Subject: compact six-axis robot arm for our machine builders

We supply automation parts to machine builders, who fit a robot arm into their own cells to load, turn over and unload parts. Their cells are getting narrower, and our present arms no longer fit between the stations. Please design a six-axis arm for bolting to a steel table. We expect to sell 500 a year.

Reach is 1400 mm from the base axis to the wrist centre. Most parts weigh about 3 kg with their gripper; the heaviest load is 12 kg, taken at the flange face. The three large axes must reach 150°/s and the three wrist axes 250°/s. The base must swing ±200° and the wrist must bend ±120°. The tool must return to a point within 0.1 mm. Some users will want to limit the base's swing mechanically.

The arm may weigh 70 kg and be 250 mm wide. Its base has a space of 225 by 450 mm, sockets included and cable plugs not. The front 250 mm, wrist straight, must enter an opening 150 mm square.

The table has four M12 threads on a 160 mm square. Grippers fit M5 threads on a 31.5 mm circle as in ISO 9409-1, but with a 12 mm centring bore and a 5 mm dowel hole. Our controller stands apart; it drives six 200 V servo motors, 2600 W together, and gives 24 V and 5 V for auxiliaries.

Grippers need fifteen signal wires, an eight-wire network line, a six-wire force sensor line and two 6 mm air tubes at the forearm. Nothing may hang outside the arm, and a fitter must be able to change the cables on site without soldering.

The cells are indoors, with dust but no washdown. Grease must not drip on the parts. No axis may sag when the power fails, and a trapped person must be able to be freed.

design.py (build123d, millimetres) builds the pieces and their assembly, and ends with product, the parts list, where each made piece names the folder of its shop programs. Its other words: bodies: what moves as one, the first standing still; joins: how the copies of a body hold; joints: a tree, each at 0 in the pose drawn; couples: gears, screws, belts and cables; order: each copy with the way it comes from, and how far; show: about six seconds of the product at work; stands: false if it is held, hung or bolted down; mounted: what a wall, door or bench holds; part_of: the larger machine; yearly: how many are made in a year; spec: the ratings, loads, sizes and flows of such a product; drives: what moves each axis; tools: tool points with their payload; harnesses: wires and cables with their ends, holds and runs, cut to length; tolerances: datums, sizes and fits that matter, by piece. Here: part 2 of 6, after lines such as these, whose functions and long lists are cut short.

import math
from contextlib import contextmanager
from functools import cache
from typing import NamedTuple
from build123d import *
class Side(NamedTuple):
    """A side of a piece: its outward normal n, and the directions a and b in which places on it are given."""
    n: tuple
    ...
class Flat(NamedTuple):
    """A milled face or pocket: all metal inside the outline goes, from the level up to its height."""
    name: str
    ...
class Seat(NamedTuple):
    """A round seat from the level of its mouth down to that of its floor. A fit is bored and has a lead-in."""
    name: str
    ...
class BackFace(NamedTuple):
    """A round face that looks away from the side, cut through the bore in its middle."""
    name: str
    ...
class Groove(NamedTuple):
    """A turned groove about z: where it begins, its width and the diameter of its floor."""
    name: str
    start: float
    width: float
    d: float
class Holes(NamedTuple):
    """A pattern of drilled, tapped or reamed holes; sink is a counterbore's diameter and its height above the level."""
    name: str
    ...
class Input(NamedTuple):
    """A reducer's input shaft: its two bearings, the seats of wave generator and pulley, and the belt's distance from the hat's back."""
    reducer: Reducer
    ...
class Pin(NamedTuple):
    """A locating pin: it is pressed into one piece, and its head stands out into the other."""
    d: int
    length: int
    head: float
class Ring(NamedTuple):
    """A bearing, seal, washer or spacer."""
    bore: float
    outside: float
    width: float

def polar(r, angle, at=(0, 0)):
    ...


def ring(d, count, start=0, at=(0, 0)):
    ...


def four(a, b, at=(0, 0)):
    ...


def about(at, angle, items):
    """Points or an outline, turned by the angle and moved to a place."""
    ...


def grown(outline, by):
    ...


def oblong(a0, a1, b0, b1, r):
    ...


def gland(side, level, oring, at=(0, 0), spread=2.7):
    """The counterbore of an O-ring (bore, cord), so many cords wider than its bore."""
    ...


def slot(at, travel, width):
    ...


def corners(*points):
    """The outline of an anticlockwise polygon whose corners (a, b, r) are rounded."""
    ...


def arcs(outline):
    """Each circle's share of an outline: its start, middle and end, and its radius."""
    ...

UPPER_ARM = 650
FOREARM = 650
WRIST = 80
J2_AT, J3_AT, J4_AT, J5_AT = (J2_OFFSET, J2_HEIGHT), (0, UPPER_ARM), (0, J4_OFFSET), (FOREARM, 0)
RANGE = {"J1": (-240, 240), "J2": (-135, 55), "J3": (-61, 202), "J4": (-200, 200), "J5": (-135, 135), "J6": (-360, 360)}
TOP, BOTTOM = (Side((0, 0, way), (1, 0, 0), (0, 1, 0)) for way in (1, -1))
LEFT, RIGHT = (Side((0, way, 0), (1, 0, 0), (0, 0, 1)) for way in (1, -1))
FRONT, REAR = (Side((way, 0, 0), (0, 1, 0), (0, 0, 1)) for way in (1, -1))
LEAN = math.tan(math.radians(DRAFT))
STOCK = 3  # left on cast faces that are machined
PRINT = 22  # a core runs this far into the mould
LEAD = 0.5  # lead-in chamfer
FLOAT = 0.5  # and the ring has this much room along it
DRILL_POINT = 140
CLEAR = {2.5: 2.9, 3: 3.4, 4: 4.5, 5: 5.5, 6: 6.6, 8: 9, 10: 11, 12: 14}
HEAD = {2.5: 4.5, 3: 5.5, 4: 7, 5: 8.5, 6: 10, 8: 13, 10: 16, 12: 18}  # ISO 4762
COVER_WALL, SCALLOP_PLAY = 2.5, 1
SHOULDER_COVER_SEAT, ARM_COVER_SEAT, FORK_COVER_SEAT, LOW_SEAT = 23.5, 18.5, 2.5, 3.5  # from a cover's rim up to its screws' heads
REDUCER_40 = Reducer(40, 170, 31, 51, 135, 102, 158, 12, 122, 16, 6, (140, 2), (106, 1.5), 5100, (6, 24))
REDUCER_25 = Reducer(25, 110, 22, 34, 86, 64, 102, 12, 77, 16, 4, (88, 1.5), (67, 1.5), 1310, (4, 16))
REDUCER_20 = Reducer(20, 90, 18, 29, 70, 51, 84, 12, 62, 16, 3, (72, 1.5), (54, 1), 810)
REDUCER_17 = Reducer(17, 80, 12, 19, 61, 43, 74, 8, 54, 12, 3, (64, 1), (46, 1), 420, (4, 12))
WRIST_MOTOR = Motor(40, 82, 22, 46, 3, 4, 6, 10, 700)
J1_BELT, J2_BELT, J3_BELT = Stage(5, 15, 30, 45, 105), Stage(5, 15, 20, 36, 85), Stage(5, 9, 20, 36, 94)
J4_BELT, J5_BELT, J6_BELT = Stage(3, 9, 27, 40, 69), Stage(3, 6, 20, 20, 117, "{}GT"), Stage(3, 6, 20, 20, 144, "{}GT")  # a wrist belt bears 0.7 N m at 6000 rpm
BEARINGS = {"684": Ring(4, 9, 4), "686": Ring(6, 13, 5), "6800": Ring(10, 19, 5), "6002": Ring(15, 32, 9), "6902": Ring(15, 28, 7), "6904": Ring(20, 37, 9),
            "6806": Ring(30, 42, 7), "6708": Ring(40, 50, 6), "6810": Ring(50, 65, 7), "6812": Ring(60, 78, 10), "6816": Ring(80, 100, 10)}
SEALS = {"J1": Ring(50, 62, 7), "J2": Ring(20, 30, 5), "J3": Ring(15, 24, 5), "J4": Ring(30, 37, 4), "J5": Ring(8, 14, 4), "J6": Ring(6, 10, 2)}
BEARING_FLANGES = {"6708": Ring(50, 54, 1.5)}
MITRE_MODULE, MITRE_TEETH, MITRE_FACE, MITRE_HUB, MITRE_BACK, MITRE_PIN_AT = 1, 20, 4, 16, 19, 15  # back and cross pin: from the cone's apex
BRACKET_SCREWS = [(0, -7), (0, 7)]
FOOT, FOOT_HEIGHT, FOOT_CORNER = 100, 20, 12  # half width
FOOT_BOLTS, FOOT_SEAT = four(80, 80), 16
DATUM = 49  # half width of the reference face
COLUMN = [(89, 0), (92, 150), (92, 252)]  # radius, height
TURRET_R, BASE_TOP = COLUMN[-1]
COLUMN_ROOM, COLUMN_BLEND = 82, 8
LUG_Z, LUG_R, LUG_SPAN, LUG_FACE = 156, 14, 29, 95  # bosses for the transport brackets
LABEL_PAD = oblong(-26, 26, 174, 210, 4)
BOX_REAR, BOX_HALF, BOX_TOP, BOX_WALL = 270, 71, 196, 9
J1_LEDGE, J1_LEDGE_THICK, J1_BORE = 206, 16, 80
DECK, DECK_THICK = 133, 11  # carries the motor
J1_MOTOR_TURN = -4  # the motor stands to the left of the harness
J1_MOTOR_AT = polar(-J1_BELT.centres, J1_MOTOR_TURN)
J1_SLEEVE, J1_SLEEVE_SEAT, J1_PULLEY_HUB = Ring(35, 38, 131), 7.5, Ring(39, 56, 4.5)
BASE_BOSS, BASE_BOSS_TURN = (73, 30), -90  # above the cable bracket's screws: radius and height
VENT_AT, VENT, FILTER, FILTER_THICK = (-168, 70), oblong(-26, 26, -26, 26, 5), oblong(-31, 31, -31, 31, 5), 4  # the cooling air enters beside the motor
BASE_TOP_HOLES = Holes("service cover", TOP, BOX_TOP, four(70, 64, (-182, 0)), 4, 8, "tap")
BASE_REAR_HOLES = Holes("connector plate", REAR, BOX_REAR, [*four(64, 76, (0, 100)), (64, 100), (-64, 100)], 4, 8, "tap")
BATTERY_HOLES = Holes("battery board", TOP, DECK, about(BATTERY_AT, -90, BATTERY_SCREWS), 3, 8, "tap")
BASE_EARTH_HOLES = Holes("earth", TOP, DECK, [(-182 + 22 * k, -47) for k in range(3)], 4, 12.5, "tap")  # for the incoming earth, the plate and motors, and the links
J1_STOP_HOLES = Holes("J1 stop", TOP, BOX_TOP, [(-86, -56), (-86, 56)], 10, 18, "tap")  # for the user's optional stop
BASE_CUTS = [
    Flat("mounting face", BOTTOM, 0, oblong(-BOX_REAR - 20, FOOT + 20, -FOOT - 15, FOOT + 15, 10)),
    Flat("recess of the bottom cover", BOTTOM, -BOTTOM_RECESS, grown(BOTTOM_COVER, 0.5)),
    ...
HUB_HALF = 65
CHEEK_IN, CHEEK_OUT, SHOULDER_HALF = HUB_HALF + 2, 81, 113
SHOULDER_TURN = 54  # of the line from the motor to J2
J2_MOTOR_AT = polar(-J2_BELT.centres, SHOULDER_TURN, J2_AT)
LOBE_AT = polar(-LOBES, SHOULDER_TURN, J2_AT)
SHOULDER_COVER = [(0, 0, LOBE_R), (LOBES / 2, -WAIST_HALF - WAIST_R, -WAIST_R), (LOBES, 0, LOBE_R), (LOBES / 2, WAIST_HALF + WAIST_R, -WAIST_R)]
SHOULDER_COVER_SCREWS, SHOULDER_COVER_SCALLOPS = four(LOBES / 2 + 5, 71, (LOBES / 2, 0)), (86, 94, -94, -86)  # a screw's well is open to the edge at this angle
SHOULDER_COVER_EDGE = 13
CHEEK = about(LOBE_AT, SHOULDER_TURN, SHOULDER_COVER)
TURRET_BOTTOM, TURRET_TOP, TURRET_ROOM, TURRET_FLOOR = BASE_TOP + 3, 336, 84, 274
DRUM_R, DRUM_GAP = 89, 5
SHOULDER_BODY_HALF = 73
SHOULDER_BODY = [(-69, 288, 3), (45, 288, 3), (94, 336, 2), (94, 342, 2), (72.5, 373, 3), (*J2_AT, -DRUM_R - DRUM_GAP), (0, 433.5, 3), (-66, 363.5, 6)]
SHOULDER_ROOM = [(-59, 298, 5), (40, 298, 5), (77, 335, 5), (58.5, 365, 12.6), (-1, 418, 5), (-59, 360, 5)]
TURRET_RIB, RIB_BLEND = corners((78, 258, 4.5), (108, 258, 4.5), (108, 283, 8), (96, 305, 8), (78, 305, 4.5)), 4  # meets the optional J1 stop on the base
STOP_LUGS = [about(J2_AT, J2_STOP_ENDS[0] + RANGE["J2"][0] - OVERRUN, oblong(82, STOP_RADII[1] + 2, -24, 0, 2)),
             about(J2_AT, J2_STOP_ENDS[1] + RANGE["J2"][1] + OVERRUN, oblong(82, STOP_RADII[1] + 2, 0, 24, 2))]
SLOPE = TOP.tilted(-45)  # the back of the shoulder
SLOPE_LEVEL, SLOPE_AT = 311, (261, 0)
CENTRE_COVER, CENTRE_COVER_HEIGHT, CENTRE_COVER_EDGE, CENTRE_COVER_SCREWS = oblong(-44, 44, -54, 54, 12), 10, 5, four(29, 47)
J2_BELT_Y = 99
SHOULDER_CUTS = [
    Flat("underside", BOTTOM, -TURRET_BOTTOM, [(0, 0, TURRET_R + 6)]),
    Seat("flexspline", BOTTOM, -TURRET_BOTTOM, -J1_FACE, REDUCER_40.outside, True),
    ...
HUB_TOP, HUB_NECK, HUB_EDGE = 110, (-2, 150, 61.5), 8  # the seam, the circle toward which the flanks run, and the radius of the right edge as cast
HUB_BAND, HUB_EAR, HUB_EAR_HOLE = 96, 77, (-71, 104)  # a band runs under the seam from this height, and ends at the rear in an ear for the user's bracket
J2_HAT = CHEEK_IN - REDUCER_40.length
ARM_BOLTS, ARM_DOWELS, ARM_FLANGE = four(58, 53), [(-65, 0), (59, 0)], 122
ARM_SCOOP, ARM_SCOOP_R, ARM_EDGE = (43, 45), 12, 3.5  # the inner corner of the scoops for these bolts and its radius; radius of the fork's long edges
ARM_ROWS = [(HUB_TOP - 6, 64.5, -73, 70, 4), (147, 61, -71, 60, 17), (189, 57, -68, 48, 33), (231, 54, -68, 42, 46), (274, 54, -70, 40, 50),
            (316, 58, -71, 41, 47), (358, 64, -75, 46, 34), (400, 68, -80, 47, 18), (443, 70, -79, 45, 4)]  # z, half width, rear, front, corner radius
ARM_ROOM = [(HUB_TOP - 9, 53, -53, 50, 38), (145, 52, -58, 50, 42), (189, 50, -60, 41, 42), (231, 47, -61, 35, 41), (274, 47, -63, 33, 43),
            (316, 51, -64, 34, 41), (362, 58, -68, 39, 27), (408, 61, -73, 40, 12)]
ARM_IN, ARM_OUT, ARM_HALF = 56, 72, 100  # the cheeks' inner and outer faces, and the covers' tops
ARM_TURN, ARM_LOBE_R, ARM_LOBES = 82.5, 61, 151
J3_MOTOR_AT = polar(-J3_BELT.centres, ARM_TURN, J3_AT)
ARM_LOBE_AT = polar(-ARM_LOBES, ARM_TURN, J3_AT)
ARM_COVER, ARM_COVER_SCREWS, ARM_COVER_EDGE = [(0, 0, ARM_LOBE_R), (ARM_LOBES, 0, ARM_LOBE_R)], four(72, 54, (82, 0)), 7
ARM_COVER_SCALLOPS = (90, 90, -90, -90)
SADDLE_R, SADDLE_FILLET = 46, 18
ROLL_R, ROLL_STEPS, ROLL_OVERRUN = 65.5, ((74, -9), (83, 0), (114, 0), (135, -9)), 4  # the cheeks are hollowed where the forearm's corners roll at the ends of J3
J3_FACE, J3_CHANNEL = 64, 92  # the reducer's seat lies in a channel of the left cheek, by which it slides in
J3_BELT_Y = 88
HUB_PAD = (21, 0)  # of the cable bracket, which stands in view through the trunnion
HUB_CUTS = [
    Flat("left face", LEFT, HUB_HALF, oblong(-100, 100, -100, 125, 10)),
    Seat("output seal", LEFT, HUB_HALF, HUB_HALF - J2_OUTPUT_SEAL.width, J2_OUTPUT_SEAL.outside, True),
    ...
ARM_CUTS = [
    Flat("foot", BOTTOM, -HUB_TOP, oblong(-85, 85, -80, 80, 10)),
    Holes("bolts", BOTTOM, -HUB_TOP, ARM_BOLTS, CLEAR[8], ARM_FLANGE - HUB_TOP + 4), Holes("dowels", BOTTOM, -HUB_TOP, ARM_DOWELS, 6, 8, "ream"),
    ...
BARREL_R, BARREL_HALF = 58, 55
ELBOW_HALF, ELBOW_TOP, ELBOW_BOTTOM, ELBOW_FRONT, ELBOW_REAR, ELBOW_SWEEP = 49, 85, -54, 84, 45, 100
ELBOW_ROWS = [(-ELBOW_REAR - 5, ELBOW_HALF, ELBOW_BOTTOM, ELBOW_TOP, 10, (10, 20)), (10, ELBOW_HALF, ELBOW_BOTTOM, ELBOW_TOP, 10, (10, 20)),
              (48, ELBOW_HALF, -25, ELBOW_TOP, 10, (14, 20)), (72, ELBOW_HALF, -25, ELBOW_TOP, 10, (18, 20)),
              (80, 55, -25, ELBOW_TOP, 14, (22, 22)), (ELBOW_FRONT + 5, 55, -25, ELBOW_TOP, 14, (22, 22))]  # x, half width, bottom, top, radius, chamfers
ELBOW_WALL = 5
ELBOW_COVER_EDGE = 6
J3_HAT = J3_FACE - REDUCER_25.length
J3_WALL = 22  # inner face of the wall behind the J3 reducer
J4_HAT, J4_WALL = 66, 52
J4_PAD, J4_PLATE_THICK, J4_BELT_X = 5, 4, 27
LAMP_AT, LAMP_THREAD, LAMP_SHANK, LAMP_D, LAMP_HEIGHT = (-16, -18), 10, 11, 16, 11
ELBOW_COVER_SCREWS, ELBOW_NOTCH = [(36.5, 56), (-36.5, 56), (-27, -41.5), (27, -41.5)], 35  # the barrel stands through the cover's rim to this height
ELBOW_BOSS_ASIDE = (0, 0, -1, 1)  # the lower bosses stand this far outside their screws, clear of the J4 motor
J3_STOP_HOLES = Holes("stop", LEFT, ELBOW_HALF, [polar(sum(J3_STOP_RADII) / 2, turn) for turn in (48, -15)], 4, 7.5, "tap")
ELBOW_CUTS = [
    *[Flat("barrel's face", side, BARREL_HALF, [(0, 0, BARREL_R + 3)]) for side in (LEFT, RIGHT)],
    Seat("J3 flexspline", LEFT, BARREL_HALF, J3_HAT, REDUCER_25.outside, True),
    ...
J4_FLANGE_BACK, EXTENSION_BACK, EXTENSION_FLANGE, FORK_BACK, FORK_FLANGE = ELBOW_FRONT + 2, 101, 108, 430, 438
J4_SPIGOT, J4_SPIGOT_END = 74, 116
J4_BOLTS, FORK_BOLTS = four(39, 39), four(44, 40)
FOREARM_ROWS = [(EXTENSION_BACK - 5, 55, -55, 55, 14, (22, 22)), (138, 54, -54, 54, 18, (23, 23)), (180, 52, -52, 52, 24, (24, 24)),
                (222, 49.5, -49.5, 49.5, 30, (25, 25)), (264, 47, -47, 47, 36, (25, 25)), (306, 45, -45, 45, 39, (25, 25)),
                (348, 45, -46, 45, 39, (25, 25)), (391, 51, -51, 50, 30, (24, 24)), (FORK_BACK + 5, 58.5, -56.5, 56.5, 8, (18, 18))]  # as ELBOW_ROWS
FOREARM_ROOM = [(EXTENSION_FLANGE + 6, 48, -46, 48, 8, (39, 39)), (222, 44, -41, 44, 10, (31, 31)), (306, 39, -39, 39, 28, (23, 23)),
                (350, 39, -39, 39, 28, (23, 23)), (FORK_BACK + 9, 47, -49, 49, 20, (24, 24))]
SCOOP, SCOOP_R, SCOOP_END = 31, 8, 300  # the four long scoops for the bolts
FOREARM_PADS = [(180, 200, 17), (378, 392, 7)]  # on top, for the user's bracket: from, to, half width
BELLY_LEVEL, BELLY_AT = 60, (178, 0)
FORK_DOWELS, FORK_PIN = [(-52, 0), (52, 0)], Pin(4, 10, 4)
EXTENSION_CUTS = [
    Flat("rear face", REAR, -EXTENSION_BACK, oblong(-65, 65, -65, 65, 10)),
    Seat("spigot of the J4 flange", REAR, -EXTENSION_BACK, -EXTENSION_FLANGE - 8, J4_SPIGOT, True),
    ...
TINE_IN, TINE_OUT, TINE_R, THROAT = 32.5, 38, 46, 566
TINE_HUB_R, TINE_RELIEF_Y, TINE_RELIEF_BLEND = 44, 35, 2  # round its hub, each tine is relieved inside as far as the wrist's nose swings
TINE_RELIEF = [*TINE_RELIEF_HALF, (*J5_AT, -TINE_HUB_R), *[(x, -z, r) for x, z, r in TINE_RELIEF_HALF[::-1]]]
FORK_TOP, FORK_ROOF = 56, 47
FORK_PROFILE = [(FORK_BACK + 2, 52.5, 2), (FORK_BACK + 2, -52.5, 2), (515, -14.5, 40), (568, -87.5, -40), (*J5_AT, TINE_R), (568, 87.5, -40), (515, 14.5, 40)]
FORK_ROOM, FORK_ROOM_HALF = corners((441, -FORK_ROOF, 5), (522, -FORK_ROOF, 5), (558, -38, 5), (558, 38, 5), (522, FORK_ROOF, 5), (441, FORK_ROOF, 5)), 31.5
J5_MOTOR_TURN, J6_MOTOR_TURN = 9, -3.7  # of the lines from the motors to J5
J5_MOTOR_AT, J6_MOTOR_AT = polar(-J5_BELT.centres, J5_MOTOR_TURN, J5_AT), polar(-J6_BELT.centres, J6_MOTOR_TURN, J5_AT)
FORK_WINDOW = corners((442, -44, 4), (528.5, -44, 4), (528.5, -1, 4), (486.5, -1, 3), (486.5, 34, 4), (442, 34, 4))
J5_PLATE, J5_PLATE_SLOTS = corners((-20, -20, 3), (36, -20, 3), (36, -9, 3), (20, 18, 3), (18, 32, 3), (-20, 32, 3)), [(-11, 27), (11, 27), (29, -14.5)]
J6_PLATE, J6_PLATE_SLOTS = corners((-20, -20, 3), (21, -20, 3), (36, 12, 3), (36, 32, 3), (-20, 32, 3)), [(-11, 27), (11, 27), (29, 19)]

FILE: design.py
WRIST_MOTOR_SCREWS = {"J5": ring(WRIST_MOTOR.circle, 2, 135), "J6": ring(WRIST_MOTOR.circle, 2, 45)}  # on the diagonal that lies further from the belt
WRIST_BELT_Y = 44
FORK_COVER_REAR, FORK_COVER_NOSE, FORK_COVER_WALL = 58, 50.5, 2  # half widths over the covers
FORK_COVER_RAMP, FORK_COVER_EDGE, FORK_COVER_BLEND = (529, 592), 3, 6
FORK_COVER_TIP = (FOREARM + TINE_R, 0, FORK_COVER_NOSE - TINE_OUT)
FORK_COVER_CORNER, FORK_COVER_ROOT = FORK_COVER_WALL / 2, FORK_COVER_WALL / 4  # inside radii; at pocket and bosses more would sink the face that shows
FORK_COVER_SCREWS = [(560, 40), (560, -40), *(polar(41, turn, J5_AT) for turn in (-90, 0, 90))]
FORK_COVER_SCALLOPS = (90, -90, -90, 0, 90)
SOCKET_POCKET = (529, 612, 11, 41)  # rear wall, run-out, edge, floor
SIDE_SOCKET = (526, 541, 14, 37, 54.5)  # rear, front, lower and upper edge, top
SIDE_SOCKET_SCREW, SIDE_SOCKET_HEADER = (534, -3.7), 12  # a button head, lower than the belts and clear of their runs; height of the header at its back
AIR_PORTS = [(508, -25), (508, 25)]
HOOD_REAR, HOOD_FRONT, HOOD_HALF, HOOD_HEIGHT = 431, 466, 33, 16
HOOD_SCREWS = [(452, -20), (452, 20)]
PLUG_WAY, PLUG_WAY_DEPTH = 17.5, 2  # the pad is sunk ahead of the socket, for a D-sub hood of 33 by 16
FORK_COVER_HOLES = [Holes("side cover", side, TINE_OUT, FORK_COVER_SCREWS, 3, 7, "tap") for side in (LEFT, RIGHT)]
WRIST_PLATE_HOLES = [Holes("motor plate", side, TINE_OUT, about(at, 0, slots), 3, 8, "tap") for side, at, slots in ((LEFT, J5_MOTOR_AT, J5_PLATE_SLOTS), (RIGHT, J6_MOTOR_AT, J6_PLATE_SLOTS))]
SIDE_SOCKET_HOLES = [Holes("socket", side, TINE_OUT, [(SIDE_SOCKET_SCREW[0], way * SIDE_SOCKET_SCREW[1])], 3, 8, "tap") for side, way in ((LEFT, 1), (RIGHT, -1))]
J5_SPLINE_HOLES = Holes("circular spline", LEFT, TINE_OUT - 2.5, about(J5_AT, J5_MOTOR_TURN, REDUCER_17.spline_points), CLEAR[3], 7, sink=(6, 2.5))
J5_DOWELS = Holes("spline's dowels", LEFT, TINE_OUT, about(J5_AT, J5_MOTOR_TURN, REDUCER_17.dowel_points), REDUCER_17.dowel[0], TINE_OUT - TINE_IN + 1, "ream")
J5_ZERO, J5_ZERO_PIN = polar(33, 135), 4  # at zero a gauge pin goes through the right tine into the wrist
FOREARM_BRACKET_HOLES = Holes("cable bracket", REAR, -FORK_BACK, about((35, 0), 0, BRACKET_SCREWS), 4, 7.5, "tap")
FORK_EARTH_HOLE = Holes("earth", LEFT, TINE_OUT, [(476, 41)], 4, 9, "tap")
J5_RETAINER, J5_RETAINER_SCREWS, J5_RETAINER_ORING = Ring(17, 40, 1.5), ring(32, 2, 90), (17, 1)  # its seat, flange and thickness; its sealed screws are the grease plugs of J5
J5_RETAINER_HOLES = Holes("bearing retainer", LEFT, TINE_OUT, about(J5_AT, J5_MOTOR_TURN, J5_RETAINER_SCREWS), 3, 7, "tap")
FORK_PAD, FORK_PAD_HALF, FORK_PAD_LEVEL = (FORK_BACK + 4, 456), 10, 56  # under the fork's rear
FORK_BLANK_HOLE = Holes("blanking screw", BOTTOM, FORK_PAD_LEVEL + FORK_PAD_HALF * LEAN, [(447, 0)], 3, 11.5, "tap")
HOOD_HOLES = Holes("connector holder", TOP, FORK_TOP, HOOD_SCREWS, 3, 12.5, "tap")
FORK_CUTS = [
    Flat("gap for the wrist", TOP, -TINE_R - 3, oblong(THROAT, 720, -TINE_IN, TINE_IN, 10), 2 * TINE_R + 6),
    Flat("top pad", TOP, FORK_TOP, oblong(415, 530, -52, 52, 10)),
    Seat("way of the user's wires", TOP, FORK_TOP, 42, 22, False, (451, 0)),
    Flat("way of the user's plug", TOP, FORK_TOP - PLUG_WAY_DEPTH, oblong(HOOD_FRONT + 2, 540, -PLUG_WAY, PLUG_WAY, 5.2)),
    HOOD_HOLES, Holes("air ports", TOP, FORK_TOP, AIR_PORTS, 5, 11, "tap"),
    *[Flat("cover seat", side, TINE_OUT, oblong(FORK_FLANGE, 715, -70, 70, 10), 23) for side in (LEFT, RIGHT)],
    Seat("bearing retainer", LEFT, TINE_OUT, TINE_IN - STOCK - 1, J5_RETAINER.bore, True, J5_AT),
    gland(LEFT, TINE_OUT, J5_RETAINER_ORING, J5_AT),
    Seat("bearing's flange", RIGHT, TINE_OUT, TINE_OUT - BEARING_FLANGES["6708"].width, BEARING_FLANGES["6708"].outside + 0.5, False, J5_AT),
    Seat("support bearing", RIGHT, TINE_OUT - BEARING_FLANGES["6708"].width, TINE_IN - STOCK - 1, BEARINGS["6708"].outside, True, J5_AT),
    *FORK_COVER_HOLES, *WRIST_PLATE_HOLES, *SIDE_SOCKET_HOLES, J5_SPLINE_HOLES, J5_DOWELS, J5_RETAINER_HOLES, FORK_EARTH_HOLE,
    Holes("zero pin", RIGHT, TINE_OUT, about(J5_AT, 0, [J5_ZERO]), J5_ZERO_PIN, TINE_OUT - TINE_IN + 1, "ream"),
    Flat("rear face", REAR, -FORK_BACK, oblong(-68, 68, -65, 65, 10)),
    Holes("bolts", REAR, -FORK_BACK, FORK_BOLTS, CLEAR[5], FORK_FLANGE - FORK_BACK + 1), Holes("dowels", REAR, -FORK_BACK, FORK_DOWELS, 4, 5, "ream"), FOREARM_BRACKET_HOLES,
    FORK_BLANK_HOLE,
]

# ---------------------------------------------------------------- wrist

WRIST_R, WRIST_HALF, NOSE_R, NOSE_END, NOSE_BLEND = 43.5, 31.5, 33.5, WRIST - 1, 3
NOSE_ROOT = TINE_HUB_R + 1.5  # the side faces end on this radius
CAMERA_PAD, CAMERA_PAD_HALF, CAMERA_PAD_TOP = 42, 10, 43
J5_HAT = TINE_IN - REDUCER_17.length
J6_UNIT, J6_UNIT_SCREWS = Ring(REDUCER_17.teeth, 62, 26.5), ring(56, 10, 90)  # outside, length and bolt circle of the short cup unit CSD-17-2UH
J6_BACK, J6_FACE = 48, 71  # the reducer's seat and its output's face, along J6
J6_FLANGE, J6_NECK = 20, 49.5  # length of its bolted flange, and diameter of its two ends
J6_CUP, J6_MESH, J6_CUP_BOSS = (0.5, 13), 7, Ring(12, 27, 2.5)  # its cup from and to, and the end of the teeth, measured from the seat
J6_ROLLER, J6_ROLLER_CIRCLE, J6_ROLLER_AT = 4, 42.5, 16.5  # its crossed rollers run ahead of the cup
J6_OUTPUT, J6_OUTPUT_SCREWS = 41, ring(20.5, 8, 22.5)
J6_WAVE = (49, 60)  # from and to, along J6
J6_END_SCREW = Holes("end screw", TOP, J6_WAVE[1] - 0.2, [(0, 0)], 3, 6, "tap")  # clamps the wave generator, which slides onto its flat, against the shaft's collar
CARTRIDGE, CARTRIDGE_END, CARTRIDGE_FLANGE = 22, 47, Ring(13, J6_NECK, 2.5)
CARTRIDGE_SEAT = J6_FACE - J6_UNIT.width - CARTRIDGE_FLANGE.width
GEAR_ROOM, WRIST_TRUNNION_BORE, WRIST_TRUNNION_SEAT, WRIST_TRUNNION_SCREWS = 23, 38, 27, ring(31, 4, 45)
GREASE_LID, GREASE_LID_AT, GREASE_LID_LEVEL, GREASE_LID_SCREWS = oblong(-13, 13, -13, 13, 4), (-7, 0), 38, four(9, 9)
GREASE_ORING, GEAR_ROOM_ORING, J6_ORING = (10, 1.5), (24, 1), REDUCER_17.face_oring
TRUNNION_COLLAR = Ring(40, 42.5, 1.5)  # keeps the support bearing in
TOOL_FLANGE, TOOL_BORE, TOOL_HOLES = 61, 12, ring(31.5, 8, 90)  # bolt circle of ISO 9409-1-31.5-4-M5; J6 is zeroed from its dowel hole to the camera pad
TOOL_DEPTH, TOOL_PIN = 6, Pin(5, 6, 3)  # the user has this depth of the bore and of the dowel hole; beyond it a diamond pin clocks the flange to the reducer
TOOL_SPIGOT, TOOL_SPIGOT_LENGTH, TOOL_ORING = 10, 5.5, (10, 1.5)  # centres the flange in the bore of the reducer's output, and seals it
TOOL_RELIEF = 1.5  # of the flange's back, over the reducer's screws
J5_HAT_HOLES = Holes("flexspline", LEFT, J5_HAT, REDUCER_17.hat_points, 3, 7.5, "tap")
WRIST_TRUNNION_HOLES = Holes("trunnion", RIGHT, WRIST_TRUNNION_SEAT, WRIST_TRUNNION_SCREWS, 3, 6, "tap")
J6_UNIT_HOLES = Holes("J6 reducer", FRONT, J6_BACK, J6_UNIT_SCREWS, 3, 6, "tap")
GREASE_LID_HOLES = Holes("grease lid", REAR, GREASE_LID_LEVEL, about(GREASE_LID_AT, 0, GREASE_LID_SCREWS), 3, 6, "tap")
WRIST_BLANK_HOLE = Holes("blanking screw", BOTTOM, CAMERA_PAD_TOP + CAMERA_PAD_HALF * LEAN, [(32, 0)], 3, 7, "tap")
WRIST_CUTS = [
    *[Flat("side face", side, WRIST_HALF, [(0, 0, NOSE_ROOT)]) for side in (LEFT, RIGHT)],
    Seat("flexspline", LEFT, WRIST_HALF, J5_HAT, REDUCER_17.outside, True),
    Seat("input bearing", LEFT, J5_HAT, J5_HAT - BEARINGS["684"].width, BEARINGS["684"].outside, True),
    Seat("relief", LEFT, J5_HAT, J5_HAT - BEARINGS["684"].width - 1, 7.5),
    J5_HAT_HOLES,
    Seat("trunnion", RIGHT, WRIST_HALF, WRIST_TRUNNION_SEAT, WRIST_TRUNNION_BORE, True),
    Seat("room of the gears", RIGHT, WRIST_TRUNNION_SEAT, -3, GEAR_ROOM),
    gland(RIGHT, WRIST_TRUNNION_SEAT, GEAR_ROOM_ORING, spread=2), WRIST_TRUNNION_HOLES, Holes("zero pin", RIGHT, WRIST_HALF, [J5_ZERO], J5_ZERO_PIN, 6, "ream"),
    Flat("end of the nose", FRONT, NOSE_END, [(0, 0, NOSE_R + 5)]),
    Seat("J6 reducer", FRONT, NOSE_END, J6_BACK, J6_UNIT.outside, True),
    Seat("cartridge's flange", FRONT, J6_BACK, CARTRIDGE_SEAT, CARTRIDGE_FLANGE.outside + 0.5),
    Seat("cartridge", FRONT, CARTRIDGE_SEAT, 6, CARTRIDGE, True),
    *[Flat("camera pad", FRONT, CAMERA_PAD, oblong(-15, 15, z - 8, z + 8, 3.2)) for z in (-NOSE_R - 9, NOSE_R + 9)],
    J6_UNIT_HOLES, Holes("camera plate", FRONT, CAMERA_PAD, four(5, 38), 4, 5, "tap"),
    Flat("lid seat", REAR, GREASE_LID_LEVEL, about(GREASE_LID_AT, 0, oblong(-14, 14, -30, 30, 6)), 8),
    gland(REAR, GREASE_LID_LEVEL, GREASE_ORING, GREASE_LID_AT, 2),
    Holes("grease way", REAR, GREASE_LID_LEVEL, [GREASE_LID_AT], 8, 29), GREASE_LID_HOLES,
    WRIST_BLANK_HOLE,
]

# ---------------------------------------------------------------- input shafts

J2_INPUT = Input(REDUCER_40, "6002", "6904", 19, 24, J2_BELT, J2_BELT_Y - J2_HAT, (6, 14))
J3_INPUT = Input(REDUCER_25, "6800", "6902", 14, 18, J3_BELT, J3_BELT_Y - J3_HAT, (5, 10))
J5_INPUT = Input(REDUCER_17, "684", "686", 6, 8, J5_BELT, WRIST_BELT_Y - J5_HAT)
WAVE_RECESS = 5  # the shaft's collar begins this far under the circular spline's face
WAVE_NOSE = 2  # the wave generator's hub ends in a lip of this thickness, which bears on the far bearing's inner ring
FLANGE_WEB, J2_FLANGE_DEPTH, J3_FLANGE_DEPTH = 4, CHEEK_OUT - CHEEK_IN - 1, ARM_OUT - J3_FACE - 1
J5_SEAL_SEAT = -BEARINGS[J5_INPUT.near].width - FLOAT
J6_SEAL_SEAT = MITRE_BACK + BEARINGS["686"].width + FLOAT + SEALS["J6"].width
KEY_DEPTH = {5: 3, 6: 3.5}  # DIN 6885
J4_PULLEY_HUB = Ring(BEARINGS["6806"].bore, 37, 7)

# ---------------------------------------------------------------- sockets and fittings

SUB_PLATE_AT, SUB_PLATE, SUB_PLATE_WINDOW, SUB_PLATE_SCREWS = (14, 68), 96, 78, ring(87, 4, 45)
MAIN_SOCKETS = [(0, -17), (0, 21)]  # power and signal, on the sub-plate
POWER_SOCKET, SIGNAL_SOCKET = (32, 1.5, 38, 22, 11), (25, 1.5, 31, 22, 11)  # thread, pitch, flange, lengths before and behind the plate
LINE_SOCKET, RELEASE_SOCKET, AIR_UNION = (16, 1.5, 20, 12, 11), (18, 0.75, 22, 10, 9), (12, 1, 15, 12, 15)
LINE_SOCKETS, RELEASE_AT = [(-45, 82), (-45, 106)], (-40, 152)  # network, force sensor, brake release
RELEASE_PLUG, RELEASE_PLUG_THREAD = Ring(16, 19, 24), 7  # IEC 61076-2-106, M16 x 0.75
AIR_UNIONS = [(-45, 31), (-45, 51)]
BASE_DSUB_AT, HOOD_DSUB_Z = (-30, 173), 6.6
DSUB_FLANGE, DSUB_NOSE, DSUB_BODY, DSUB_SCREWS = (30.8, 12.5), (17, 8.4), (19.3, 10.7), [(-12.5, 0), (12.5, 0)]  # IEC 60807-3, shell E
DSUB_DEPTH, DSUB_OPENING = 4, (20, 11.4)  # of the rear shell, and the cut-out through which it goes
JACK_POST, JACK_POST_STUD, JACK_THREAD = (4.75, 5), 6, (2.85, 0.635)  # across flats and height; 4-40 UNC, for the plug's jack screws
FAN_AT, FAN, FAN_THICK, FAN_SCREWS = (24, 160), 40, 10, four(16, 16)
EARTH_AT, EARTH_NUT = (49, 28), (7, 3.2)  # ISO 4032 M4
HOSE = 6
ELBOW_FITTING = (10.5, 8, 17)  # body, height of its axis, reach


# ---------------------------------------------------------------- bodies from outlines

def wire(side, level, outline):
    """An outline, laid on a side at a level."""
    if len(outline) == 1:
        return Wire.make_circle(outline[0][2], Plane(side.place(level, outline[0], 37)))
    shares, edges = arcs(outline), []
    for (start, middle, end, r), following in zip(shares, shares[1:] + shares[:1]):
        if r:
            edges.append(Edge.make_three_point_arc(*(side.point(level, p) for p in (start, middle, end))))
        edges.append(Edge.make_line(side.point(level, end), side.point(level, following[0])))
    return Wire(edges)


def prism(side, outline, low, high):
    return Solid.extrude(Face(wire(side, low, outline)), Vector(side.n) * (high - low))


def hollow(side, outline, half, r):
    """A core's body across a link, with rounded edges."""
    body = prism(side, outline, -half, half)
    return body.fillet(r, [edge for edge in body.edges() if abs(edge.center().dot(Vector(side.n))) > half - 0.1])


def rounded(body, r, *sides):
    """A body whose outermost faces on these sides have rounded edges."""
    return body.fillet(r, [edge for side in sides for edge in body.faces().sort_by(Axis((0, 0, 0), side.n))[-1].edges()])


def eased(body, r, *places):
    """A body that is rounded along the runs of edges nearest to these places."""
    return body.solid().fillet(r, [body.edges().sort_by_distance(at)[0] for at in places])


def seam(body, *parts):
    """The edges of a body along which the skins of these parts meet."""
    return [edge for edge in body.edges() if all(part.shell().distance_to(edge @ 0.5) < 0.01 for part in parts)]


def blended(body, branch, r):
    """Two bodies as one, with a fillet where they meet."""
    both = (body + branch).solid()
    return both.fillet(r, seam(both, body, branch))


def rod(side, d, low, high, at=(0, 0)):
    return prism(side, [(*at, d / 2)], low, high)


def tapered(side, outline, *steps):
    """A body through the outline, grown at each of the steps (level, growth)."""
    return Solid.make_loft([wire(side, level, grown(outline, growth)) for level, growth in steps], ruled=True)


def boss(side, outline, root, top, lean=LEAN):
    """A drafted boss that has the outline at its top."""
    return tapered(side, outline, (root, abs(top - root) * lean), (top, 0))


def drafted(outline, half):
    """A body across a link, drafted both ways from the parting at y = 0."""
    return tapered(LEFT, outline, (-half, 0), (0, half * LEAN), (half, 0))


def section(half, low, high, r, chamfers=None):
    """A link's section, symmetric about the parting and drafted from it: a rounded rectangle, or an octagon with chamfers below and above."""
    if chamfers:
        below, above = chamfers
        flank = [(half - below, low, r), (half, low + below, r), (half, high - above, r), (half - above, high, r)]
    else:
        flank = [(half, low, r), (half, high, r)]
    return corners((0, low - 1.2 * LEAN * flank[0][0], 0), *flank, (0, high + 1.2 * LEAN * flank[-1][0], 0), *[(-a, b, r) for a, b, r in flank[::-1]])


def lofted(side, rows, ruled=False):
    return Solid.make_loft([wire(side, level, section(*sizes)) for level, *sizes in rows], ruled)


def chamfered(profile):
    """The points of a profile from its corners (radius, z); a third number chamfers that corner."""
    points = []
    for before, (r, z, *edge), after in zip(profile[-1:] + profile[:-1], profile, profile[1:] + profile[:1]):
        points += [polar(edge[0], math.degrees(math.atan2(p[1] - z, p[0] - r)), (r, z)) for p in (before, after)] if edge else [(r, z)]
    return points


def turned(profile):
    """A body of revolution about z."""
    return Solid.revolve(Face(Wire.make_polygon([(r, 0, z) for r, z in chamfered(profile)])), 360, Axis.Z)

def cutters(cut):
    """The room that a machined feature takes out."""
    if isinstance(cut, Flat):
        return [prism(cut.side, cut.outline, cut.level, cut.level + cut.height)]
    if isinstance(cut, BackFace):
        return [rod(cut.side, cut.d, cut.level - cut.height, cut.level, cut.at)]
    if isinstance(cut, Groove):
        return [turned([(cut.d / 2, cut.start), (cut.d, cut.start), (cut.d, cut.start + cut.width), (cut.d / 2, cut.start + cut.width)])]
    if isinstance(cut, Seat):
        r = cut.d / 2
        mouth = [(r, cut.mouth - LEAD), (r + LEAD, cut.mouth)] if cut.fit else [(r, cut.mouth)]
        return [cut.side.place(0, cut.at, 11) * turned([(0, cut.floor), (r, cut.floor), *mouth, (0, cut.mouth)])]
    d, depth = cut.drill
    profile = [(0, -depth - d / 2 / math.tan(math.radians(DRILL_POINT / 2))), (d / 2, -depth)]
    if cut.kind != "drill":
        profile += [(d / 2, -cut.depth), (cut.d / 2, -cut.depth)]
    profile += [(cut.d / 2, 0), (cut.sink[0] / 2, 0), (cut.sink[0] / 2, cut.sink[1]), (0, cut.sink[1])] if cut.sink else [(cut.d / 2, 0.5), (0, 0.5)]
    hole = turned(profile)
    return [cut.side.place(cut.level, at) * hole for at in cut.points]


def machine(cuts):
    """Cuts the features into the part that is being built."""
    for cut in cuts:
        add(cutters(cut), mode=Mode.SUBTRACT)


# ---------------------------------------------------------------- cast links
# Each is its outside as cast (skin), less what its cores keep hollow (room), less its machined features.

@cache
def base_skin():
    with BuildPart() as skin:
        toe, root = FOOT - 2, FOOT_HEIGHT - 1.2
        column = corners((0, -10, 0), (toe, -10, 0), (toe, root, 0), (COLUMN[0][0], root, COLUMN_BLEND), (*COLUMN[1], 0), (TURRET_R, BASE_TOP + 10, 0), (0, BASE_TOP + 10, 0))
        add(Solid.revolve(Face(wire(LEFT, 0, column)), 360, Axis.Z))
        add(drafted(oblong(-FOOT - 9, FOOT + 9, -STOCK + 1, BASE_TOP + STOCK, 1), FOOT), mode=Mode.INTERSECT)
        plan = prism(Side(TOP.n, TOP.b, TOP.a), section(FOOT, -FOOT + 1, FOOT - 1, FOOT_CORNER), -10, 30)
        add(plan & drafted(oblong(-FOOT - 9, FOOT + 9, -STOCK, FOOT_HEIGHT - 1, 1), FOOT + 1))
        add(drafted(oblong(FOOT - 15, FOOT + 4, -STOCK + 0.5, FOOT_HEIGHT - 1.5, 1), DATUM))
        with BuildPart(mode=Mode.PRIVATE) as box:
            add(drafted(oblong(-BOX_REAR - STOCK, -40, -STOCK - 1, BOX_TOP + STOCK, 3), BOX_HALF))
            for side in (LEFT, RIGHT):  # flutes that let the key down to the rear bolts
                add(tapered(side, oblong(-86, -70, FOOT_SEAT, BOX_TOP + 20, 3), (BOX_HALF - 4, 0), (BOX_HALF + 1, 8)), mode=Mode.SUBTRACT)
        add(box.part)
        for side in (LEFT, RIGHT):
            add(rounded(boss(side, [(-LUG_SPAN, LUG_Z, LUG_R), (LUG_SPAN, LUG_Z, LUG_R)], 70, LUG_FACE), 3, side))
        add(boss(RIGHT, LABEL_PAD, 80, LUG_FACE - 1))
    return skin.part


@cache
def base_room():
    half = BOX_HALF - BOX_WALL
    with BuildPart() as room:
        add(hollow(LEFT, oblong(-BOX_REAR + 7, -40, 15, BOX_TOP - 9, 6), half, 3))
        add(prism(LEFT, oblong(-BOX_REAR - 9, -102, DECK - DECK_THICK, DECK - 0.5, 4), -BOX_HALF, BOX_HALF), mode=Mode.SUBTRACT)
        add(prism(TOP, about(J1_MOTOR_AT, J1_MOTOR_TURN, oblong(-58, 58, -26, 26, 6)), DECK - 2, DECK + STOCK), mode=Mode.SUBTRACT)
        add([rod(TOP, 9, DECK - 2, DECK + STOCK, at) for at in BATTERY_HOLES.points], mode=Mode.SUBTRACT)
        add([rod(TOP, 14, DECK - 2, DECK + STOCK, at) for at in BASE_EARTH_HOLES.points], mode=Mode.SUBTRACT)
        add([rod(TOP, 20, BOX_TOP - 26, BOX_TOP, at) for at in J1_STOP_HOLES.points], mode=Mode.SUBTRACT)
        add([rod(REAR, 13, BOX_REAR - 15, BOX_REAR, at) for at in BASE_REAR_HOLES.points], mode=Mode.SUBTRACT)
        add([rod(TOP, 13, BOX_TOP - 15, BOX_TOP, at) for at in BASE_TOP_HOLES.points], mode=Mode.SUBTRACT)
        add(prism(TOP, about(J1_MOTOR_AT, J1_MOTOR_TURN, oblong(-43, 43, -42, 42, 8)), DECK - 20, DECK + 10))
        add(prism(TOP, oblong(-256, -200, -half + 2, -40, 6), DECK - 20, DECK + 10))  # way of the wires and the cooling air
        ledge, neck, top = J1_LEDGE - J1_LEDGE_THICK - STOCK, J1_BORE / 2 - STOCK, REDUCER_40.outside / 2 - 1.5
        add(turned([(0, -9), (COLUMN_ROOM - 2, -9), (COLUMN_ROOM + 2, ledge, 6), (neck, ledge), (neck, J1_LEDGE + 7), (top, J1_LEDGE + 7, 2),
                    (top, BASE_TOP + 2.5), (TURRET_R + 6, BASE_TOP + 2.5), (TURRET_R + 6, BASE_TOP + 9), (0, BASE_TOP + 9)]))
        add(prism(TOP, about((0, 0), BASE_BOSS_TURN, oblong(BASE_BOSS[0] - 6, 95, -13, 13, 4)), BASE_BOSS[1] - STOCK, BASE_BOSS[1] + 14), mode=Mode.SUBTRACT)
        add(prism(TOP, oblong(-254, -40, -49, 49, 8), -9, 25))
        add(prism(TOP, oblong(-262, -104, -57, 57, 10), BOX_TOP - 20, BOX_TOP + 9))
        add(prism(LEFT, about(VENT_AT, 0, VENT), half - 2, BOX_HALF))
        add(boss(LEFT, about(VENT_AT, 0, FILTER), BOX_HALF - FILTER_THICK, BOX_HALF + PRINT))
        add(prism(REAR, oblong(-58, 58, 19, DECK - DECK_THICK - 2, 6), BOX_REAR - 20, BOX_REAR + 9))
        add(prism(REAR, oblong(-56, 56, DECK + 4, BOX_TOP - 12, 6), BOX_REAR - 20, BOX_REAR + 9))
    return room.part


def make_base():
    with BuildPart() as base:
        add(base_skin())
        add(base_room(), mode=Mode.SUBTRACT)
        machine(BASE_CUTS)
    return base.part


@cache
def shoulder_middle():
    """Turret and body of the shoulder, without its cheeks."""
    with BuildPart() as middle:
        add(blended(rod(TOP, 2 * TURRET_R, TURRET_BOTTOM - 10, TURRET_TOP + 10), rounded(drafted(TURRET_RIB, 12), RIB_BLEND, LEFT, RIGHT), RIB_BLEND))
        add(drafted(oblong(-110, 110, TURRET_BOTTOM - STOCK, TURRET_TOP, 1), TURRET_R + 1), mode=Mode.INTERSECT)
        add(drafted(SHOULDER_BODY, SHOULDER_BODY_HALF))
        add(drafted(about((0, 0), 45, oblong(SLOPE_AT[0] - 45, SLOPE_AT[0] + 45, SLOPE_LEVEL - 8, SLOPE_LEVEL + 2, 1)), 55))
    return middle.part


@cache
def shoulder_skin():
    with BuildPart() as skin:
        add(shoulder_middle())
        for side in (LEFT, RIGHT):
            add(boss(side, grown(CHEEK, -0.4), CHEEK_IN + 1, CHEEK_OUT + STOCK))
        add([boss(LEFT, lug, CHEEK_IN, CHEEK_OUT - 0.5) for lug in STOP_LUGS])
        add(rod(LEFT, 137, CHEEK_IN - STOCK, CHEEK_IN + 2, J2_AT))
    return skin.part


@cache
def shoulder_room():
    with BuildPart() as room:
        add(turned([(0, TURRET_FLOOR), (56, TURRET_FLOOR), (68, TURRET_FLOOR + 3), (TURRET_ROOM, TURRET_FLOOR + 3, 3), (TURRET_ROOM, TURRET_TOP - 7, 4), (0, TURRET_TOP - 7)]))
        add(prism(LEFT, oblong(-100, 100, 200, 400, 1), -CHEEK_IN + 2, CHEEK_IN - 2), mode=Mode.INTERSECT)
        add(hollow(LEFT, SHOULDER_ROOM, CHEEK_IN - 6, 3))
        add(boss(LEFT, about(J2_MOTOR_AT, SHOULDER_TURN, oblong(-42.5, 42.5, -41.5, 41.5, 8)), CHEEK_IN - 10, CHEEK_OUT + PRINT))
        add(boss(RIGHT, about(LOBE_AT, SHOULDER_TURN, oblong(-62, 34, -38, 38, 22)), CHEEK_IN - 10, CHEEK_OUT + PRINT))
        add(prism(SLOPE, about(SLOPE_AT, 0, oblong(-34, 34, -37, 37, 10)), SLOPE_LEVEL - 15, SLOPE_LEVEL + 9))
        add(rod(TOP, J1_SLEEVE.outside - 2 * STOCK, TURRET_BOTTOM - 9, TURRET_FLOOR + 5))
    return room.part


def make_shoulder():
    with BuildPart() as shoulder:
        add(shoulder_skin())
        add(shoulder_room(), mode=Mode.SUBTRACT)
        machine(SHOULDER_CUTS)
    return shoulder.part


@cache
def arm_hub_skin():
    half, top = HUB_HALF + STOCK, HUB_TOP + STOCK
    with BuildPart() as skin:
        add(rounded(drafted([(0, 0, DRUM_R), HUB_NECK], half), HUB_EDGE, RIGHT))
        add(drafted(oblong(-HUB_EAR, -50, HUB_BAND, top + 9, 2), half - 0.5))
        add(drafted(oblong(-100, 100, -100, top, 1), half + 1), mode=Mode.INTERSECT)
    return skin.part


@cache
def arm_hub_room():
    wall, back = HUB_HALF - BEARINGS["6816"].width - 3, J2_HAT - 15
    with BuildPart() as room:
        add(LEFT.place(0) * turned([(0, -wall), (60, -wall), (66, -wall - 5), (DRUM_R - 7, -wall - 5, 4), (DRUM_R - 7, back - 5, 4), (68, back - 5), (60, back + 5), (30, back + 5), (24, back), (0, back)]))
        add(prism(LEFT, about(HUB_PAD, 0, oblong(-8, 8, -14, 14, 4)), -STOCK, J2_HAT), mode=Mode.SUBTRACT)
        add(prism(TOP, oblong(-46, 46, -wall + 4, back - 8, 12), 40, HUB_TOP + 9))
        add(boss(RIGHT, [(0, 0, BEARINGS["6816"].outside / 2 - STOCK - 0.6)], wall - 2, HUB_HALF + PRINT))
        add(boss(LEFT, [(0, 0, REDUCER_40.outside / 2 - STOCK - 1)], J2_HAT + STOCK, HUB_HALF + PRINT))
    return room.part


def make_arm_hub():
    with BuildPart() as hub:
        add(arm_hub_skin())
        add(arm_hub_room(), mode=Mode.SUBTRACT)
        machine(HUB_CUTS)
    return hub.part


@cache
def upper_arm_skin():
    z, half, rear, front, _ = ARM_ROWS[-1]
    with BuildPart() as skin:
        add(lofted(Side(TOP.n, TOP.b, TOP.a), ARM_ROWS))
        add(drafted(oblong(-120, 120, HUB_TOP - STOCK, z + 9, 1), half + 2), mode=Mode.INTERSECT)
        add(rounded(drafted([(rear + 5.5, z - 1, 4), (front - 5.5, z - 1, 4), (*J3_AT, ARM_LOBE_R - 1), (*ARM_LOBE_AT, ARM_LOBE_R - 1)], half - 0.5), ARM_EDGE, LEFT, RIGHT))
        for side in (LEFT, RIGHT):
            add(boss(side, about(ARM_LOBE_AT, ARM_TURN, grown(ARM_COVER, -0.2)), ARM_IN + 2, ARM_OUT + STOCK))
        x, y = ARM_SCOOP
        scoop = prism(TOP, corners((x, y, ARM_SCOOP_R), (100, y, 1), (100, 80, 1), (x - 1, 80, 1)), HUB_TOP, 260)
        scoop -= drafted(oblong(-110, 110, HUB_TOP - 9, ARM_FLANGE + 1.5, 1), 81)
        add([scoop, scoop.mirror(Plane.YZ), scoop.mirror(Plane.XZ), scoop.rotate(Axis.Z, 180)], mode=Mode.SUBTRACT)
    return skin.part


@cache
def upper_arm_gap():
    """The room between the cheeks, over the saddle that covers the motor."""
    z, _, rear, front, _ = ARM_ROWS[-1]
    gap = prism(LEFT, [(rear - 22, z - 20, 0), (*J3_MOTOR_AT, -SADDLE_R), (front + 16, z - 40, 0), (140, z - 40, 0), (140, 740, 0), (-160, 740, 0), (-160, z - 20, 0)], -ARM_IN - 1.5, ARM_IN + 1.5)
    saddle = [e for e in gap.edges() if abs(e.center().Y) > ARM_IN and -110 < e.center().X < 70 and z - 19 < e.center().Z < 600]
    with BuildPart() as room:
        add(gap.fillet(SADDLE_FILLET, saddle))
        add(prism(LEFT, about(J3_AT, 90, slot((20, 0), 40, J3_CHANNEL)), ARM_IN, J3_FACE + 1))
        add(rod(LEFT, J3_CHANNEL - 4, J3_FACE - STOCK, ARM_OUT, J3_AT), mode=Mode.SUBTRACT)
        for limit, way in zip(RANGE["J3"], (-1, 1)):
            roll = tapered(FRONT, about(J4_AT, -90 * way, slot((15, 0), 30, 2 * ROLL_R)), *ROLL_STEPS)
            add(Pos(0, 0, UPPER_ARM) * Rot(0, -limit - way * ROLL_OVERRUN, 0) * roll - rod(LEFT, 2 * SADDLE_R + 6, -35, 35, J3_MOTOR_AT))
    return room.part


@cache
def upper_arm_room():
    with BuildPart() as room:
        add(lofted(Side(TOP.n, TOP.b, TOP.a), ARM_ROOM))
        add(hollow(LEFT, [(*J3_MOTOR_AT, SADDLE_R - 5), (-58, 402, 9), (24, 402, 9)], ARM_IN - 3, 4))
        add(boss(LEFT, about(J3_MOTOR_AT, ARM_TURN, oblong(-32.5, 32.5, -31, 31, 8)), ARM_IN - 6, ARM_OUT + PRINT))
        add(boss(RIGHT, about(J3_MOTOR_AT, ARM_TURN, oblong(-38, 33, -30, 30, 16)), ARM_IN - 6, ARM_OUT + PRINT))
    return room.part


def make_upper_arm():
    with BuildPart() as arm:
        add(upper_arm_skin())
        add(upper_arm_gap(), mode=Mode.SUBTRACT)
        add(upper_arm_room(), mode=Mode.SUBTRACT)
        machine(ARM_CUTS)
    return arm.part


@cache
def elbow_housing_skin():
    with BuildPart() as skin:
        add(lofted(FRONT, ELBOW_ROWS, ruled=True))
        add(drafted(oblong(-ELBOW_REAR - STOCK, ELBOW_FRONT + STOCK, -70, 100, 1), BARREL_HALF + 2), mode=Mode.INTERSECT)
        add(drafted([(0, 0, BARREL_R)], BARREL_HALF + STOCK))
        add(drafted(oblong(-33, 5, ELBOW_TOP - 4, ELBOW_TOP + STOCK, 1), 27.5))
        add(boss(LEFT, [(*J3_STOP_HOLES.points[1], 5.5)], 25, ELBOW_HALF))
    return skin.part


@cache
def elbow_housing_room():
    half, low, high = ELBOW_HALF - ELBOW_WALL, ELBOW_BOTTOM + ELBOW_WALL, ELBOW_TOP - ELBOW_WALL
    with BuildPart() as room:
        add(lofted(FRONT, [(-ELBOW_REAR - 20, half, low, high, 6, (7, 17)), (8, half, low, high, 6, (7, 17)), (45, half, -19, high, 6, (11, 17)), (J4_WALL, half, -18, high, 6, (12, 17))], ruled=True))
        add(rod(LEFT, 2 * (BARREL_R - ELBOW_WALL), -half + 2, J3_WALL + 1))
        add(rod(LEFT, 2 * BARREL_R + 3, J3_WALL, BARREL_HALF), mode=Mode.SUBTRACT)
        add(rod(RIGHT, BEARINGS["6812"].outside + 10, half - 2.5, BARREL_HALF), mode=Mode.SUBTRACT)
        for pad in (oblong(8, 30, -1, 12, 3), oblong(-35, -22, -58, -18, 3), oblong(-26, 14, 55, 90, 3)):  # for the motor plate, the cable bracket and the earth screw
            add(prism(FRONT, pad, J4_PAD - STOCK, J4_PAD + 10), mode=Mode.SUBTRACT)
        add(rod(TOP, LAMP_THREAD + 8, ELBOW_TOP + 1 - LAMP_SHANK, ELBOW_TOP, LAMP_AT), mode=Mode.SUBTRACT)
        add(rod(LEFT, 11, half - 6.5, ELBOW_HALF, J3_STOP_HOLES.points[0]), mode=Mode.SUBTRACT)
        for (y, z), aside, outward in zip(ELBOW_COVER_SCREWS, ELBOW_BOSS_ASIDE, (0, 180, -90, -90)):
            add(prism(REAR, about((y + aside, z), outward, slot((5, 0), 10, 11)), ELBOW_REAR - 14, ELBOW_REAR + 25), mode=Mode.SUBTRACT)
        add(boss(RIGHT, [(0, 0, BEARINGS["6812"].outside / 2 - STOCK - 0.6)], half - 6, BARREL_HALF + PRINT))
        add(boss(LEFT, [(0, 0, REDUCER_25.outside / 2 - STOCK - 1)], J3_HAT + STOCK, BARREL_HALF + PRINT))
        add(rod(FRONT, SEALS["J4"].outside - 3 - 2 * STOCK, J4_WALL - 2, J4_HAT + 5, J4_AT))
        add(rod(FRONT, REDUCER_20.outside - 2 * STOCK, J4_HAT + STOCK, ELBOW_FRONT + 9, J4_AT))
    return room.part


def make_elbow_housing():
    with BuildPart() as housing:
        add(elbow_housing_skin())
        add(elbow_housing_room(), mode=Mode.SUBTRACT)
        machine(ELBOW_CUTS)
    return housing.part


@cache
def forearm_extension_skin():
    with BuildPart() as skin:
        add(lofted(FRONT, FOREARM_ROWS))
        add(drafted(oblong(EXTENSION_BACK - STOCK, FORK_BACK + STOCK, -70, 70, 1), 62), mode=Mode.INTERSECT)
        scoop = prism(FRONT, corners((SCOOP, SCOOP, SCOOP_R), (70, SCOOP - 1.5, 1), (70, 70, 1), (SCOOP, 70, 1)), EXTENSION_BACK, SCOOP_END)
        scoop -= drafted(oblong(EXTENSION_BACK - 9, EXTENSION_FLANGE + 1.5, -80, 80, 1), 75)
        add([scoop, scoop.mirror(Plane.XY), scoop.mirror(Plane.XZ), scoop.rotate(Axis.X, 180)], mode=Mode.SUBTRACT)
        add(drafted(about((0, 0), 2.5, oblong(BELLY_AT[0] - 63, BELLY_AT[0] + 63, -BELLY_LEVEL - 2, -BELLY_LEVEL + 12, 1)), 25))
        add([drafted(oblong(start, stop, 44, 53.5, 2), half) for start, stop, half in FOREARM_PADS])
    return skin.part


@cache
def forearm_extension_room():
    with BuildPart() as room:
        add(lofted(FRONT, FOREARM_ROOM, ruled=True))
        add(rod(FRONT, J4_SPIGOT - 2 * STOCK, EXTENSION_BACK - 9, EXTENSION_FLANGE + 10))
    return room.part


def make_forearm_extension():
    with BuildPart() as extension:
        add(forearm_extension_skin())
        add(forearm_extension_room(), mode=Mode.SUBTRACT)
        machine(EXTENSION_CUTS)
    return extension.part


@cache
def forearm_fork_skin():
    with BuildPart() as skin:
        add(prism(FRONT, section(FORK_COVER_REAR, -FORK_TOP, FORK_TOP, 8, (18, 18)), FORK_BACK - 9, FORK_FLANGE + 9))
        add(drafted(oblong(FORK_BACK - STOCK, FORK_FLANGE + 2, -70, 70, 1), 62), mode=Mode.INTERSECT)
        add(drafted(FORK_PROFILE, TINE_OUT + STOCK))
        add(drafted(oblong(FORK_BACK, 514, 45, FORK_TOP + 2, 1), 35))
        add(drafted(oblong(*FORK_PAD, -FORK_PAD_LEVEL, -50, 1), FORK_PAD_HALF))
    return skin.part


@cache
def forearm_fork_room():
    with BuildPart() as room:
        add(hollow(LEFT, FORK_ROOM, FORK_ROOM_HALF, 2))
        for side in (LEFT, RIGHT):
            add(boss(side, FORK_WINDOW, FORK_ROOM_HALF - 3, TINE_OUT + PRINT))
        add(prism(FRONT, oblong(-29, 29, -40, 45, 12), FORK_BACK - 9, 450))
        add(prism(TOP, oblong(THROAT + STOCK, 710, -TINE_IN + STOCK, TINE_IN - STOCK, 8), -TINE_R - 9, TINE_R + 9))
        add([rounded(boss(side, TINE_RELIEF, TINE_IN - STOCK - 1, TINE_RELIEF_Y), TINE_RELIEF_BLEND, side) for side in (LEFT, RIGHT)])
    return room.part


def make_forearm_fork():
    with BuildPart() as fork:
        add(forearm_fork_skin())
        add(forearm_fork_room(), mode=Mode.SUBTRACT)
        machine(FORK_CUTS)
    return fork.part


@cache
def wrist_housing_skin():
    half = WRIST_HALF + STOCK
    with BuildPart() as skin:
        add(blended(drafted([(0, 0, WRIST_R - NOSE_BLEND * LEAN)], half + NOSE_BLEND), rod(FRONT, 2 * NOSE_R, 0, NOSE_END + 9), NOSE_BLEND))
        add(drafted(oblong(-50, NOSE_END + 2, -50, 50, 1), half), mode=Mode.INTERSECT)
        add(drafted(oblong(0, CAMERA_PAD + 2, -CAMERA_PAD_TOP, CAMERA_PAD_TOP, 2), CAMERA_PAD_HALF))
    return skin.part


@cache
def wrist_housing_room():
    with BuildPart() as room:
        add(boss(LEFT, [(0, 0, REDUCER_17.outside / 2 - STOCK - 0.5)], J5_HAT + 2, WRIST_HALF + PRINT))
        add(boss(RIGHT, [(0, 0, GEAR_ROOM / 2 - STOCK - 0.5)], 0, WRIST_HALF + PRINT))
        add(rod(FRONT, J6_UNIT.outside - 5, J6_BACK + 2, NOSE_END + 9))
    return room.part


def make_wrist_housing():
    with BuildPart() as housing:
        add(wrist_housing_skin())
        add(wrist_housing_room(), mode=Mode.SUBTRACT)
        machine(WRIST_CUTS)
    return housing.part


# ---------------------------------------------------------------- moulded covers

def dish(outline, height, edge, inset=0):
    """A drafted, round-edged solid on z = 0; with an inset, the room inside it."""
    body = tapered(TOP, grown(outline, -inset), (0, 0), (height - inset, (inset - height) * LEAN))
    return body.fillet(edge - inset, body.faces().sort_by(Axis.Z)[-1].edges())


def screw_well(d, seat, height, wall=0):
    """The drafted well in which a screw's head sits, with the hole under it; with a wall, the boss round both."""
    r, hole = HEAD[d] / 2 + 0.5 + wall, CLEAR[d] / 2
    if wall:
        return turned([(0, 0), (r - seat * LEAN, 0), (r + (height - seat) * LEAN, height), (0, height)])
    return turned([(0, 0), (hole, 0), (hole + seat * LEAN, seat), (r, seat), (r + (height - seat) * LEAN, height), (0, height)])


def scallop(d, seat, height, wall=0):
    """A well that is open to the cover's edge, toward +x; with a wall, the boss round it."""
    r, hole = HEAD[d] / 2 + SCALLOP_PLAY + wall, CLEAR[d] / 2
    outline, top = slot((r, 0), 2 * r, 2 * r), (height, (height - seat) * LEAN)
    if wall:
        return tapered(TOP, outline, (0, -seat * LEAN), top)
    return tapered(TOP, outline, (seat, 0), top) + turned([(0, 0), (hole, 0), (hole + seat * LEAN, seat), (0, seat)])


def shell(outside, inside, screws, d, seat, height, scallops=(), root=0):
    """A cover from its outside and its room, with a boss and a well for each screw; root is the radius with which the bosses meet the walls."""
    well = scallop if scallops else screw_well
    places = [Pos(*at) * Rot(0, 0, turn) for at, turn in zip(screws, scallops or [0] * len(screws))]
    with BuildPart() as room:
        add(inside)
        with Locations(*places):
            bosses = add(well(d, seat, height, 1.5), mode=Mode.SUBTRACT)
        if root:
            fillet([edge for post in bosses.solids() for edge in seam(room.part, post, inside) if edge.center().Z > 0.1], root)
    with BuildPart() as cover:
        add(outside)
        add(room.part, mode=Mode.SUBTRACT)
        with Locations(*places):
            add(well(d, seat, height), mode=Mode.SUBTRACT)
    return cover.part


def dished_cover(outline, height, edge, screws, seat, scallops=()):
    return shell(dish(outline, height, edge), dish(outline, height, edge, COVER_WALL), screws, 4, seat, height + 1, scallops)

def make_shoulder_cover():
    return dished_cover(SHOULDER_COVER, SHOULDER_HALF - CHEEK_OUT, SHOULDER_COVER_EDGE, SHOULDER_COVER_SCREWS, SHOULDER_COVER_SEAT, SHOULDER_COVER_SCALLOPS)


def make_arm_cover():
    return dished_cover(ARM_COVER, ARM_HALF - ARM_OUT, ARM_COVER_EDGE, ARM_COVER_SCREWS, ARM_COVER_SEAT, ARM_COVER_SCALLOPS)


def make_centre_cover():
    return dished_cover(CENTRE_COVER, CENTRE_COVER_HEIGHT, CENTRE_COVER_EDGE, CENTRE_COVER_SCREWS, LOW_SEAT)


def elbow_dome(inset=0):
    """The elbow cover's outside, or its room: the housing's section, closed by an arc about J3."""
    _, half, low, high, r, (below, above) = ELBOW_ROWS[0]
    rows = [(z, half - inset - step, low + inset + step, high - inset - step, r - inset, (below - 0.6 * inset, above - 0.6 * inset)) for z, step in ((0, 0), (60, 3))]
    with BuildPart() as dome:
        add(lofted(TOP, rows, ruled=True))
        add(rod(FRONT, 2 * (ELBOW_SWEEP - inset), -60, 60, (0, -ELBOW_REAR)), mode=Mode.INTERSECT)
        fillet(dome.faces().filter_by(GeomType.CYLINDER).edges(), ELBOW_COVER_EDGE - inset)
    return dome.part


def elbow_cover_notches():
    half = ELBOW_NOTCH + 0.3
    return prism(FRONT, [(-half - 0.3, 0, 0), (half + 0.3, 0, 0), (half, 4.5, 0), (0, -ELBOW_REAR, BARREL_R + 1.3), (-half, 4.5, 0)], -ELBOW_HALF - 5, ELBOW_HALF + 5)


def make_elbow_cover():
    with BuildPart() as cover:
        add(shell(elbow_dome(), elbow_dome(COVER_WALL), ELBOW_COVER_SCREWS, 4, LOW_SEAT, 60))
        add(elbow_cover_notches(), mode=Mode.SUBTRACT)
    return cover.part
